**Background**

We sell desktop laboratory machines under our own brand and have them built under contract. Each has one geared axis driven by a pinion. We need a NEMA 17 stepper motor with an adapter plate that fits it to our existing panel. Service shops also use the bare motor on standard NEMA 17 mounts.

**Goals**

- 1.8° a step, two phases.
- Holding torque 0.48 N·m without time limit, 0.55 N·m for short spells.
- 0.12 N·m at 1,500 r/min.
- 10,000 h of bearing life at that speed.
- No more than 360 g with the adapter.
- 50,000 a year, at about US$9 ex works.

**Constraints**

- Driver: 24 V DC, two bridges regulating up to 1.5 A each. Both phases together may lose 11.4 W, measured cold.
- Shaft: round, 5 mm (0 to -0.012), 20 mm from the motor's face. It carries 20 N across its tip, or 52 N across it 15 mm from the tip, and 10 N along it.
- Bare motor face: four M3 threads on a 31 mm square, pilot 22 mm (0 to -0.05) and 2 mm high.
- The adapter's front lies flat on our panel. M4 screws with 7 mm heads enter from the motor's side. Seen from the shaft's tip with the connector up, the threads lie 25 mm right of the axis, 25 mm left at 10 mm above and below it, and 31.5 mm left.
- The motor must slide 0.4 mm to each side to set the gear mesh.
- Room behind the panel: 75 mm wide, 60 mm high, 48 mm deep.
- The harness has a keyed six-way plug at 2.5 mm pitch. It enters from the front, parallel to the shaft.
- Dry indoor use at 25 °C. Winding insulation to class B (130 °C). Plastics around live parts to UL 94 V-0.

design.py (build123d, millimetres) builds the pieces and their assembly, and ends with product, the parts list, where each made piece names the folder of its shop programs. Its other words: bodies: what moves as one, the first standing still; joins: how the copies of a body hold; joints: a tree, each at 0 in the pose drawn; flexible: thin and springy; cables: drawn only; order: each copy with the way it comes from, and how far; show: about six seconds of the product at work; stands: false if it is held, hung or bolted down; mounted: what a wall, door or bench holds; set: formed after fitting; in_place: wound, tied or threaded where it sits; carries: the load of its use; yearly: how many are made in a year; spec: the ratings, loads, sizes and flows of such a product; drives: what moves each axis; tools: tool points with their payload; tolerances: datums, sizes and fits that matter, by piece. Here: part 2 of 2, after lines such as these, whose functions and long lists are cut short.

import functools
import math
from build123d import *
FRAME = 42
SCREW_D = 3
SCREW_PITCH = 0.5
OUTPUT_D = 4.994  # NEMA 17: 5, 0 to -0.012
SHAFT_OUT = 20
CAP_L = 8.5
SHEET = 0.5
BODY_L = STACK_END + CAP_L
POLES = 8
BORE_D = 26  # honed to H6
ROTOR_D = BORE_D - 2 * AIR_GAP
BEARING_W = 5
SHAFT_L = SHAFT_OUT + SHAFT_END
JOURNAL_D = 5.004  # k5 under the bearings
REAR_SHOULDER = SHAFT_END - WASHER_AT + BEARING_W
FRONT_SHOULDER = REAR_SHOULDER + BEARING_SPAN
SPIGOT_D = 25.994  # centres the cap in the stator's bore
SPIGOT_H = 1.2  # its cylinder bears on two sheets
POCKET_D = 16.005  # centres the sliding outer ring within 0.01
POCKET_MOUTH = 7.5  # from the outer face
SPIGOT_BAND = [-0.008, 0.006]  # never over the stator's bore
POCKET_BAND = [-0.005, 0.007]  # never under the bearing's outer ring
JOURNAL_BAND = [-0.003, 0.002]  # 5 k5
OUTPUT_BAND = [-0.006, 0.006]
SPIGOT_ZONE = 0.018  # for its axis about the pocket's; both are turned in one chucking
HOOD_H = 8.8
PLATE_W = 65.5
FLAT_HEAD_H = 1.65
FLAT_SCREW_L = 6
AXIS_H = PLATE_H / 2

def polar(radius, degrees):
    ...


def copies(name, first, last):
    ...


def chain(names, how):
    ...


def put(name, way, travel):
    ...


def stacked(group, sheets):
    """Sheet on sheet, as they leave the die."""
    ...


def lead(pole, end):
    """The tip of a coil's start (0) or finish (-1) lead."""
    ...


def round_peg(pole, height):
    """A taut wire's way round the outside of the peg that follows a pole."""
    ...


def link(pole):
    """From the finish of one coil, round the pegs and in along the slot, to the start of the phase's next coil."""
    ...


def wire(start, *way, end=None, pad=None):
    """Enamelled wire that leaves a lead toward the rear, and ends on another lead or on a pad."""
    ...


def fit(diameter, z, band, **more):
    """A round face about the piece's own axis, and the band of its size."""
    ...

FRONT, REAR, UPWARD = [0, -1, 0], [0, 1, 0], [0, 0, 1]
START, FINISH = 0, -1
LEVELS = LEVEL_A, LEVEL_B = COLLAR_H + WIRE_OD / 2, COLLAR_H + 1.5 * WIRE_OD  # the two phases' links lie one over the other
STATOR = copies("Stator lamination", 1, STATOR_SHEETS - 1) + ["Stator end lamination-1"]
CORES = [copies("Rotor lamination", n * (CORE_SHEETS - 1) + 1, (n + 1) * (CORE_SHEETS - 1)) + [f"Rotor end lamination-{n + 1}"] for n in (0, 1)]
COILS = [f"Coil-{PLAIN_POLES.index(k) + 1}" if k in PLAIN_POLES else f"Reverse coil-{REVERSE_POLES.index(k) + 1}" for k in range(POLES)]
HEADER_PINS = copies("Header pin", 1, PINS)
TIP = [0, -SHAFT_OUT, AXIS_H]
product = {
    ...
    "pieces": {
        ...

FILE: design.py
        # All eight screws have a locking coat (DIN 267-27); the tie screws take 0.6 N m, the plate's 0.5
        "Tie screw": {"bought": "ISO7045 M3x32"},
        "Plate screw": {"bought": "countersunk six-lobe screw ISO 14581 M3 x 6", "material": "steel", "finish": "zinc steel", "grams": 0.4,
                        "threads": [{"male": True, "d": SCREW_D, "pitch": SCREW_PITCH, "from": [0, 0, -FLAT_HEAD_H], "to": [0, 0, -FLAT_SCREW_L]}]},
    },
    "tolerances": {
        **{cap: {"features": [fit(SPIGOT_D, CAP_L + SPIGOT_H / 2, SPIGOT_BAND, position=SPIGOT_ZONE),
                              fit(POCKET_D, POCKET_MOUTH - BEARING_W / 2, POCKET_BAND)]} for cap in ("Front cap", "Rear cap")},
        "Shaft": {"features": [fit(JOURNAL_D, REAR_SHOULDER - BEARING_W / 2, JOURNAL_BAND), fit(JOURNAL_D, FRONT_SHOULDER + BEARING_W / 2, JOURNAL_BAND),
                               fit(OUTPUT_D, SHAFT_L - SHAFT_OUT / 2, OUTPUT_BAND)]},
        **{sheet: {"features": [fit(BORE_D, SHEET / 2, "H6")]} for sheet in ("Stator lamination", "Stator end lamination")},
        # The rotor's teeth are ground last, with the rotor running on its journals
        **{sheet: {"features": [fit(ROTOR_D, SHEET / 2, "h6")]} for sheet in ("Rotor lamination", "Rotor end lamination")},
    },
    "bodies": {
        "frame": ["Front cap-1"],
        "rotor": ["Shaft-1", *CORES[0], *CORES[1], "Magnet-1", "Rotor resin-1", *copies("Bearing inner ring", 1, 2)],
    },
    "joins": [
        *chain(STATOR, "press"),
        ["Rear insulator-1", "Board-1", "stake"],
        *[[pin, "Board-1", "solder"] for pin in HEADER_PINS],
        *chain(CORES[0], "press"),
        *chain(CORES[1], "press"),
        *[[sheet, "Shaft-1", "press"] for sheet in CORES[0][:-2] + CORES[1]],  # the two sheets at the collar lie over its undercut, and hold by their dimples
        ["Magnet-1", CORES[0][0], "glue"],
        ["Magnet-1", CORES[1][-1], "glue"],
        ["Rotor resin-1", "Magnet-1", "glue"],
        ["Warning label-1", "Rear cap-1", "glue"],
        *[[inner, "Shaft-1", "press"] for inner in copies("Bearing inner ring", 1, 2)],
    ],
    "joints": [{"name": "shaft", "type": "hinge", "on": "frame", "moves": "rotor", "at": [0, 0, AXIS_H], "axis": FRONT}],
    "drives": [{"joint": "shaft", "by": ["Stator lamination-12", "Rotor lamination-27"], "rated": 0.48, "peak": 0.55, "speed": 9000, "brake": False}],
    # The payload is the 20 N that the shaft may carry across its tip
    "tools": [{"on": "Shaft-1", "at": TIP, "payload_kg": 2}],
    # Supply: an outside microstepping driver on 24 V DC, whose two H-bridges each regulate up to 1.5 A (3.7 V across 2.5 ohms); its plug enters the header.
    # It is set to 1.25 A: 7.7 W cold, which in a room at 25 C leave the case near 100 C and the winding near 125 C by estimate, without the panel's help.
    # The full 1.5 A, 11.1 W cold, is for short spells that the driver must end by itself; it stays locked until the buyer confirms that it can and a test has given their length.
    # Phase A: pin 1, pad 1, poles 0, 2, 4, 6, pad 2, pin 3. Phase B: pin 4, pad 3, poles 7, 5, 3, 1, pad 4, pin 6.
    # Each link runs from a finish to the next start, and the coils' hand changes, so each phase's poles alternate. No brake, encoder or sensor.
    "cables": [
        wire(lead(0, START), pad=1),
        wire(lead(1, START), (-6, 14.6, LEVEL_B), pad=4),
        *[link(pole) for pole in range(POLES - 2)],
        wire(lead(6, FINISH), *round_peg(6, LEVEL_A), (7, 16.2, LEVEL_A), (3.5, 16.6, LEVEL_A), pad=2),
        wire(lead(7, FINISH), (*polar(17, 45), LEVEL_B), (6, 14.5, LEVEL_B), (0.5, 14.7, LEVEL_B), pad=3),
    ],
    "order": [
        stacked("stack", STATOR),
        {"group": "connector", "steps": [{"put": ["Board-1"]}, put(["Header housing-1", *HEADER_PINS], FRONT, 10)]},
        {"group": "stator", "steps": [
            {"put": ["@stack"]},
            put("Front insulator-1", FRONT, 15),
            put("Rear insulator-1", REAR, 15),
            *[{"put": [coil], "in_place": "wound"} for coil in COILS[0::2] + COILS[1::2]],
            put("Hood-1", UPWARD, 12),  # the arms and its lip locate it, and the header then shuts it in
            put("@connector", REAR, 20),
        ]},
        stacked("front core", CORES[0]),
        stacked("rear core", CORES[1]),
        {"group": "rotor", "steps": [
            {"put": ["Shaft-1"]},
            # a guided press tool has two pins in the nest and two in the ram, CORE_TWIST apart: they enter the cores' index holes
            put("@front core", REAR, 30),
            put("Magnet-1", REAR, 25),
            put("@rear core", REAR, 25),
            {"put": ["Rotor resin-1"], "in_place": "poured"},
            put(["Bearing inner ring-1", "Bearing outer ring-1"], FRONT, 35),
            put(["Bearing inner ring-2", "Bearing outer ring-2"], REAR, 12),
        ]},
        # The motor is built upward from the rear cap, whose pocket centres the shim and the wave washer
        {"put": ["Rear cap-1"]},
        put("Shim-1", FRONT, 12),
        put("Wave washer-1", FRONT, 12),
        put("@stator", FRONT, 20),
        put("@rotor", FRONT, 40),
        put("Front cap-1", FRONT, 35),
        put(copies("Tie screw", 1, 4), REAR, 40),
        put("Warning label-1", REAR, 10),
        put("Adapter plate-1", FRONT, 25),
        put(copies("Plate screw", 1, 4), FRONT, 10),
    ],
    "show": [
        {"move": {"shaft": 90}, "seconds": 0.8},
        {"move": {"shaft": 180}, "seconds": 0.8},
        {"move": {"shaft": 900}, "seconds": 2.2, "steady": True},
        {"move": {"shaft": 0}, "seconds": 2.2},
    ],
    "stands": False,
    "mounted": ["Adapter plate-1"],
    "carries": [{"on": ["Shaft-1"], "newtons": 20}],
    "spec": {
        "size": [PLATE_W, SHAFT_OUT + BODY_L, AXIS_H + FRAME / 2 + HOOD_H],
        "grams": 318,
        "volts": 24,
        "watts": 11.1,
        "mates": [["Front cap-1", "NEMA 17"]],
        "loads": [
            {"on": "Shaft-1", "newtons": 20, "way": [0, 0, -1], "at": TIP},
            {"on": "Shaft-1", "newtons": 52, "way": [0, 0, -1], "at": [0, 15 - SHAFT_OUT, AXIS_H]},
            {"on": "Shaft-1", "newtons": 10, "way": REAR, "at": TIP},
            {"joint": "shaft", "newton_metres": 0.48},
        ],
    },
}
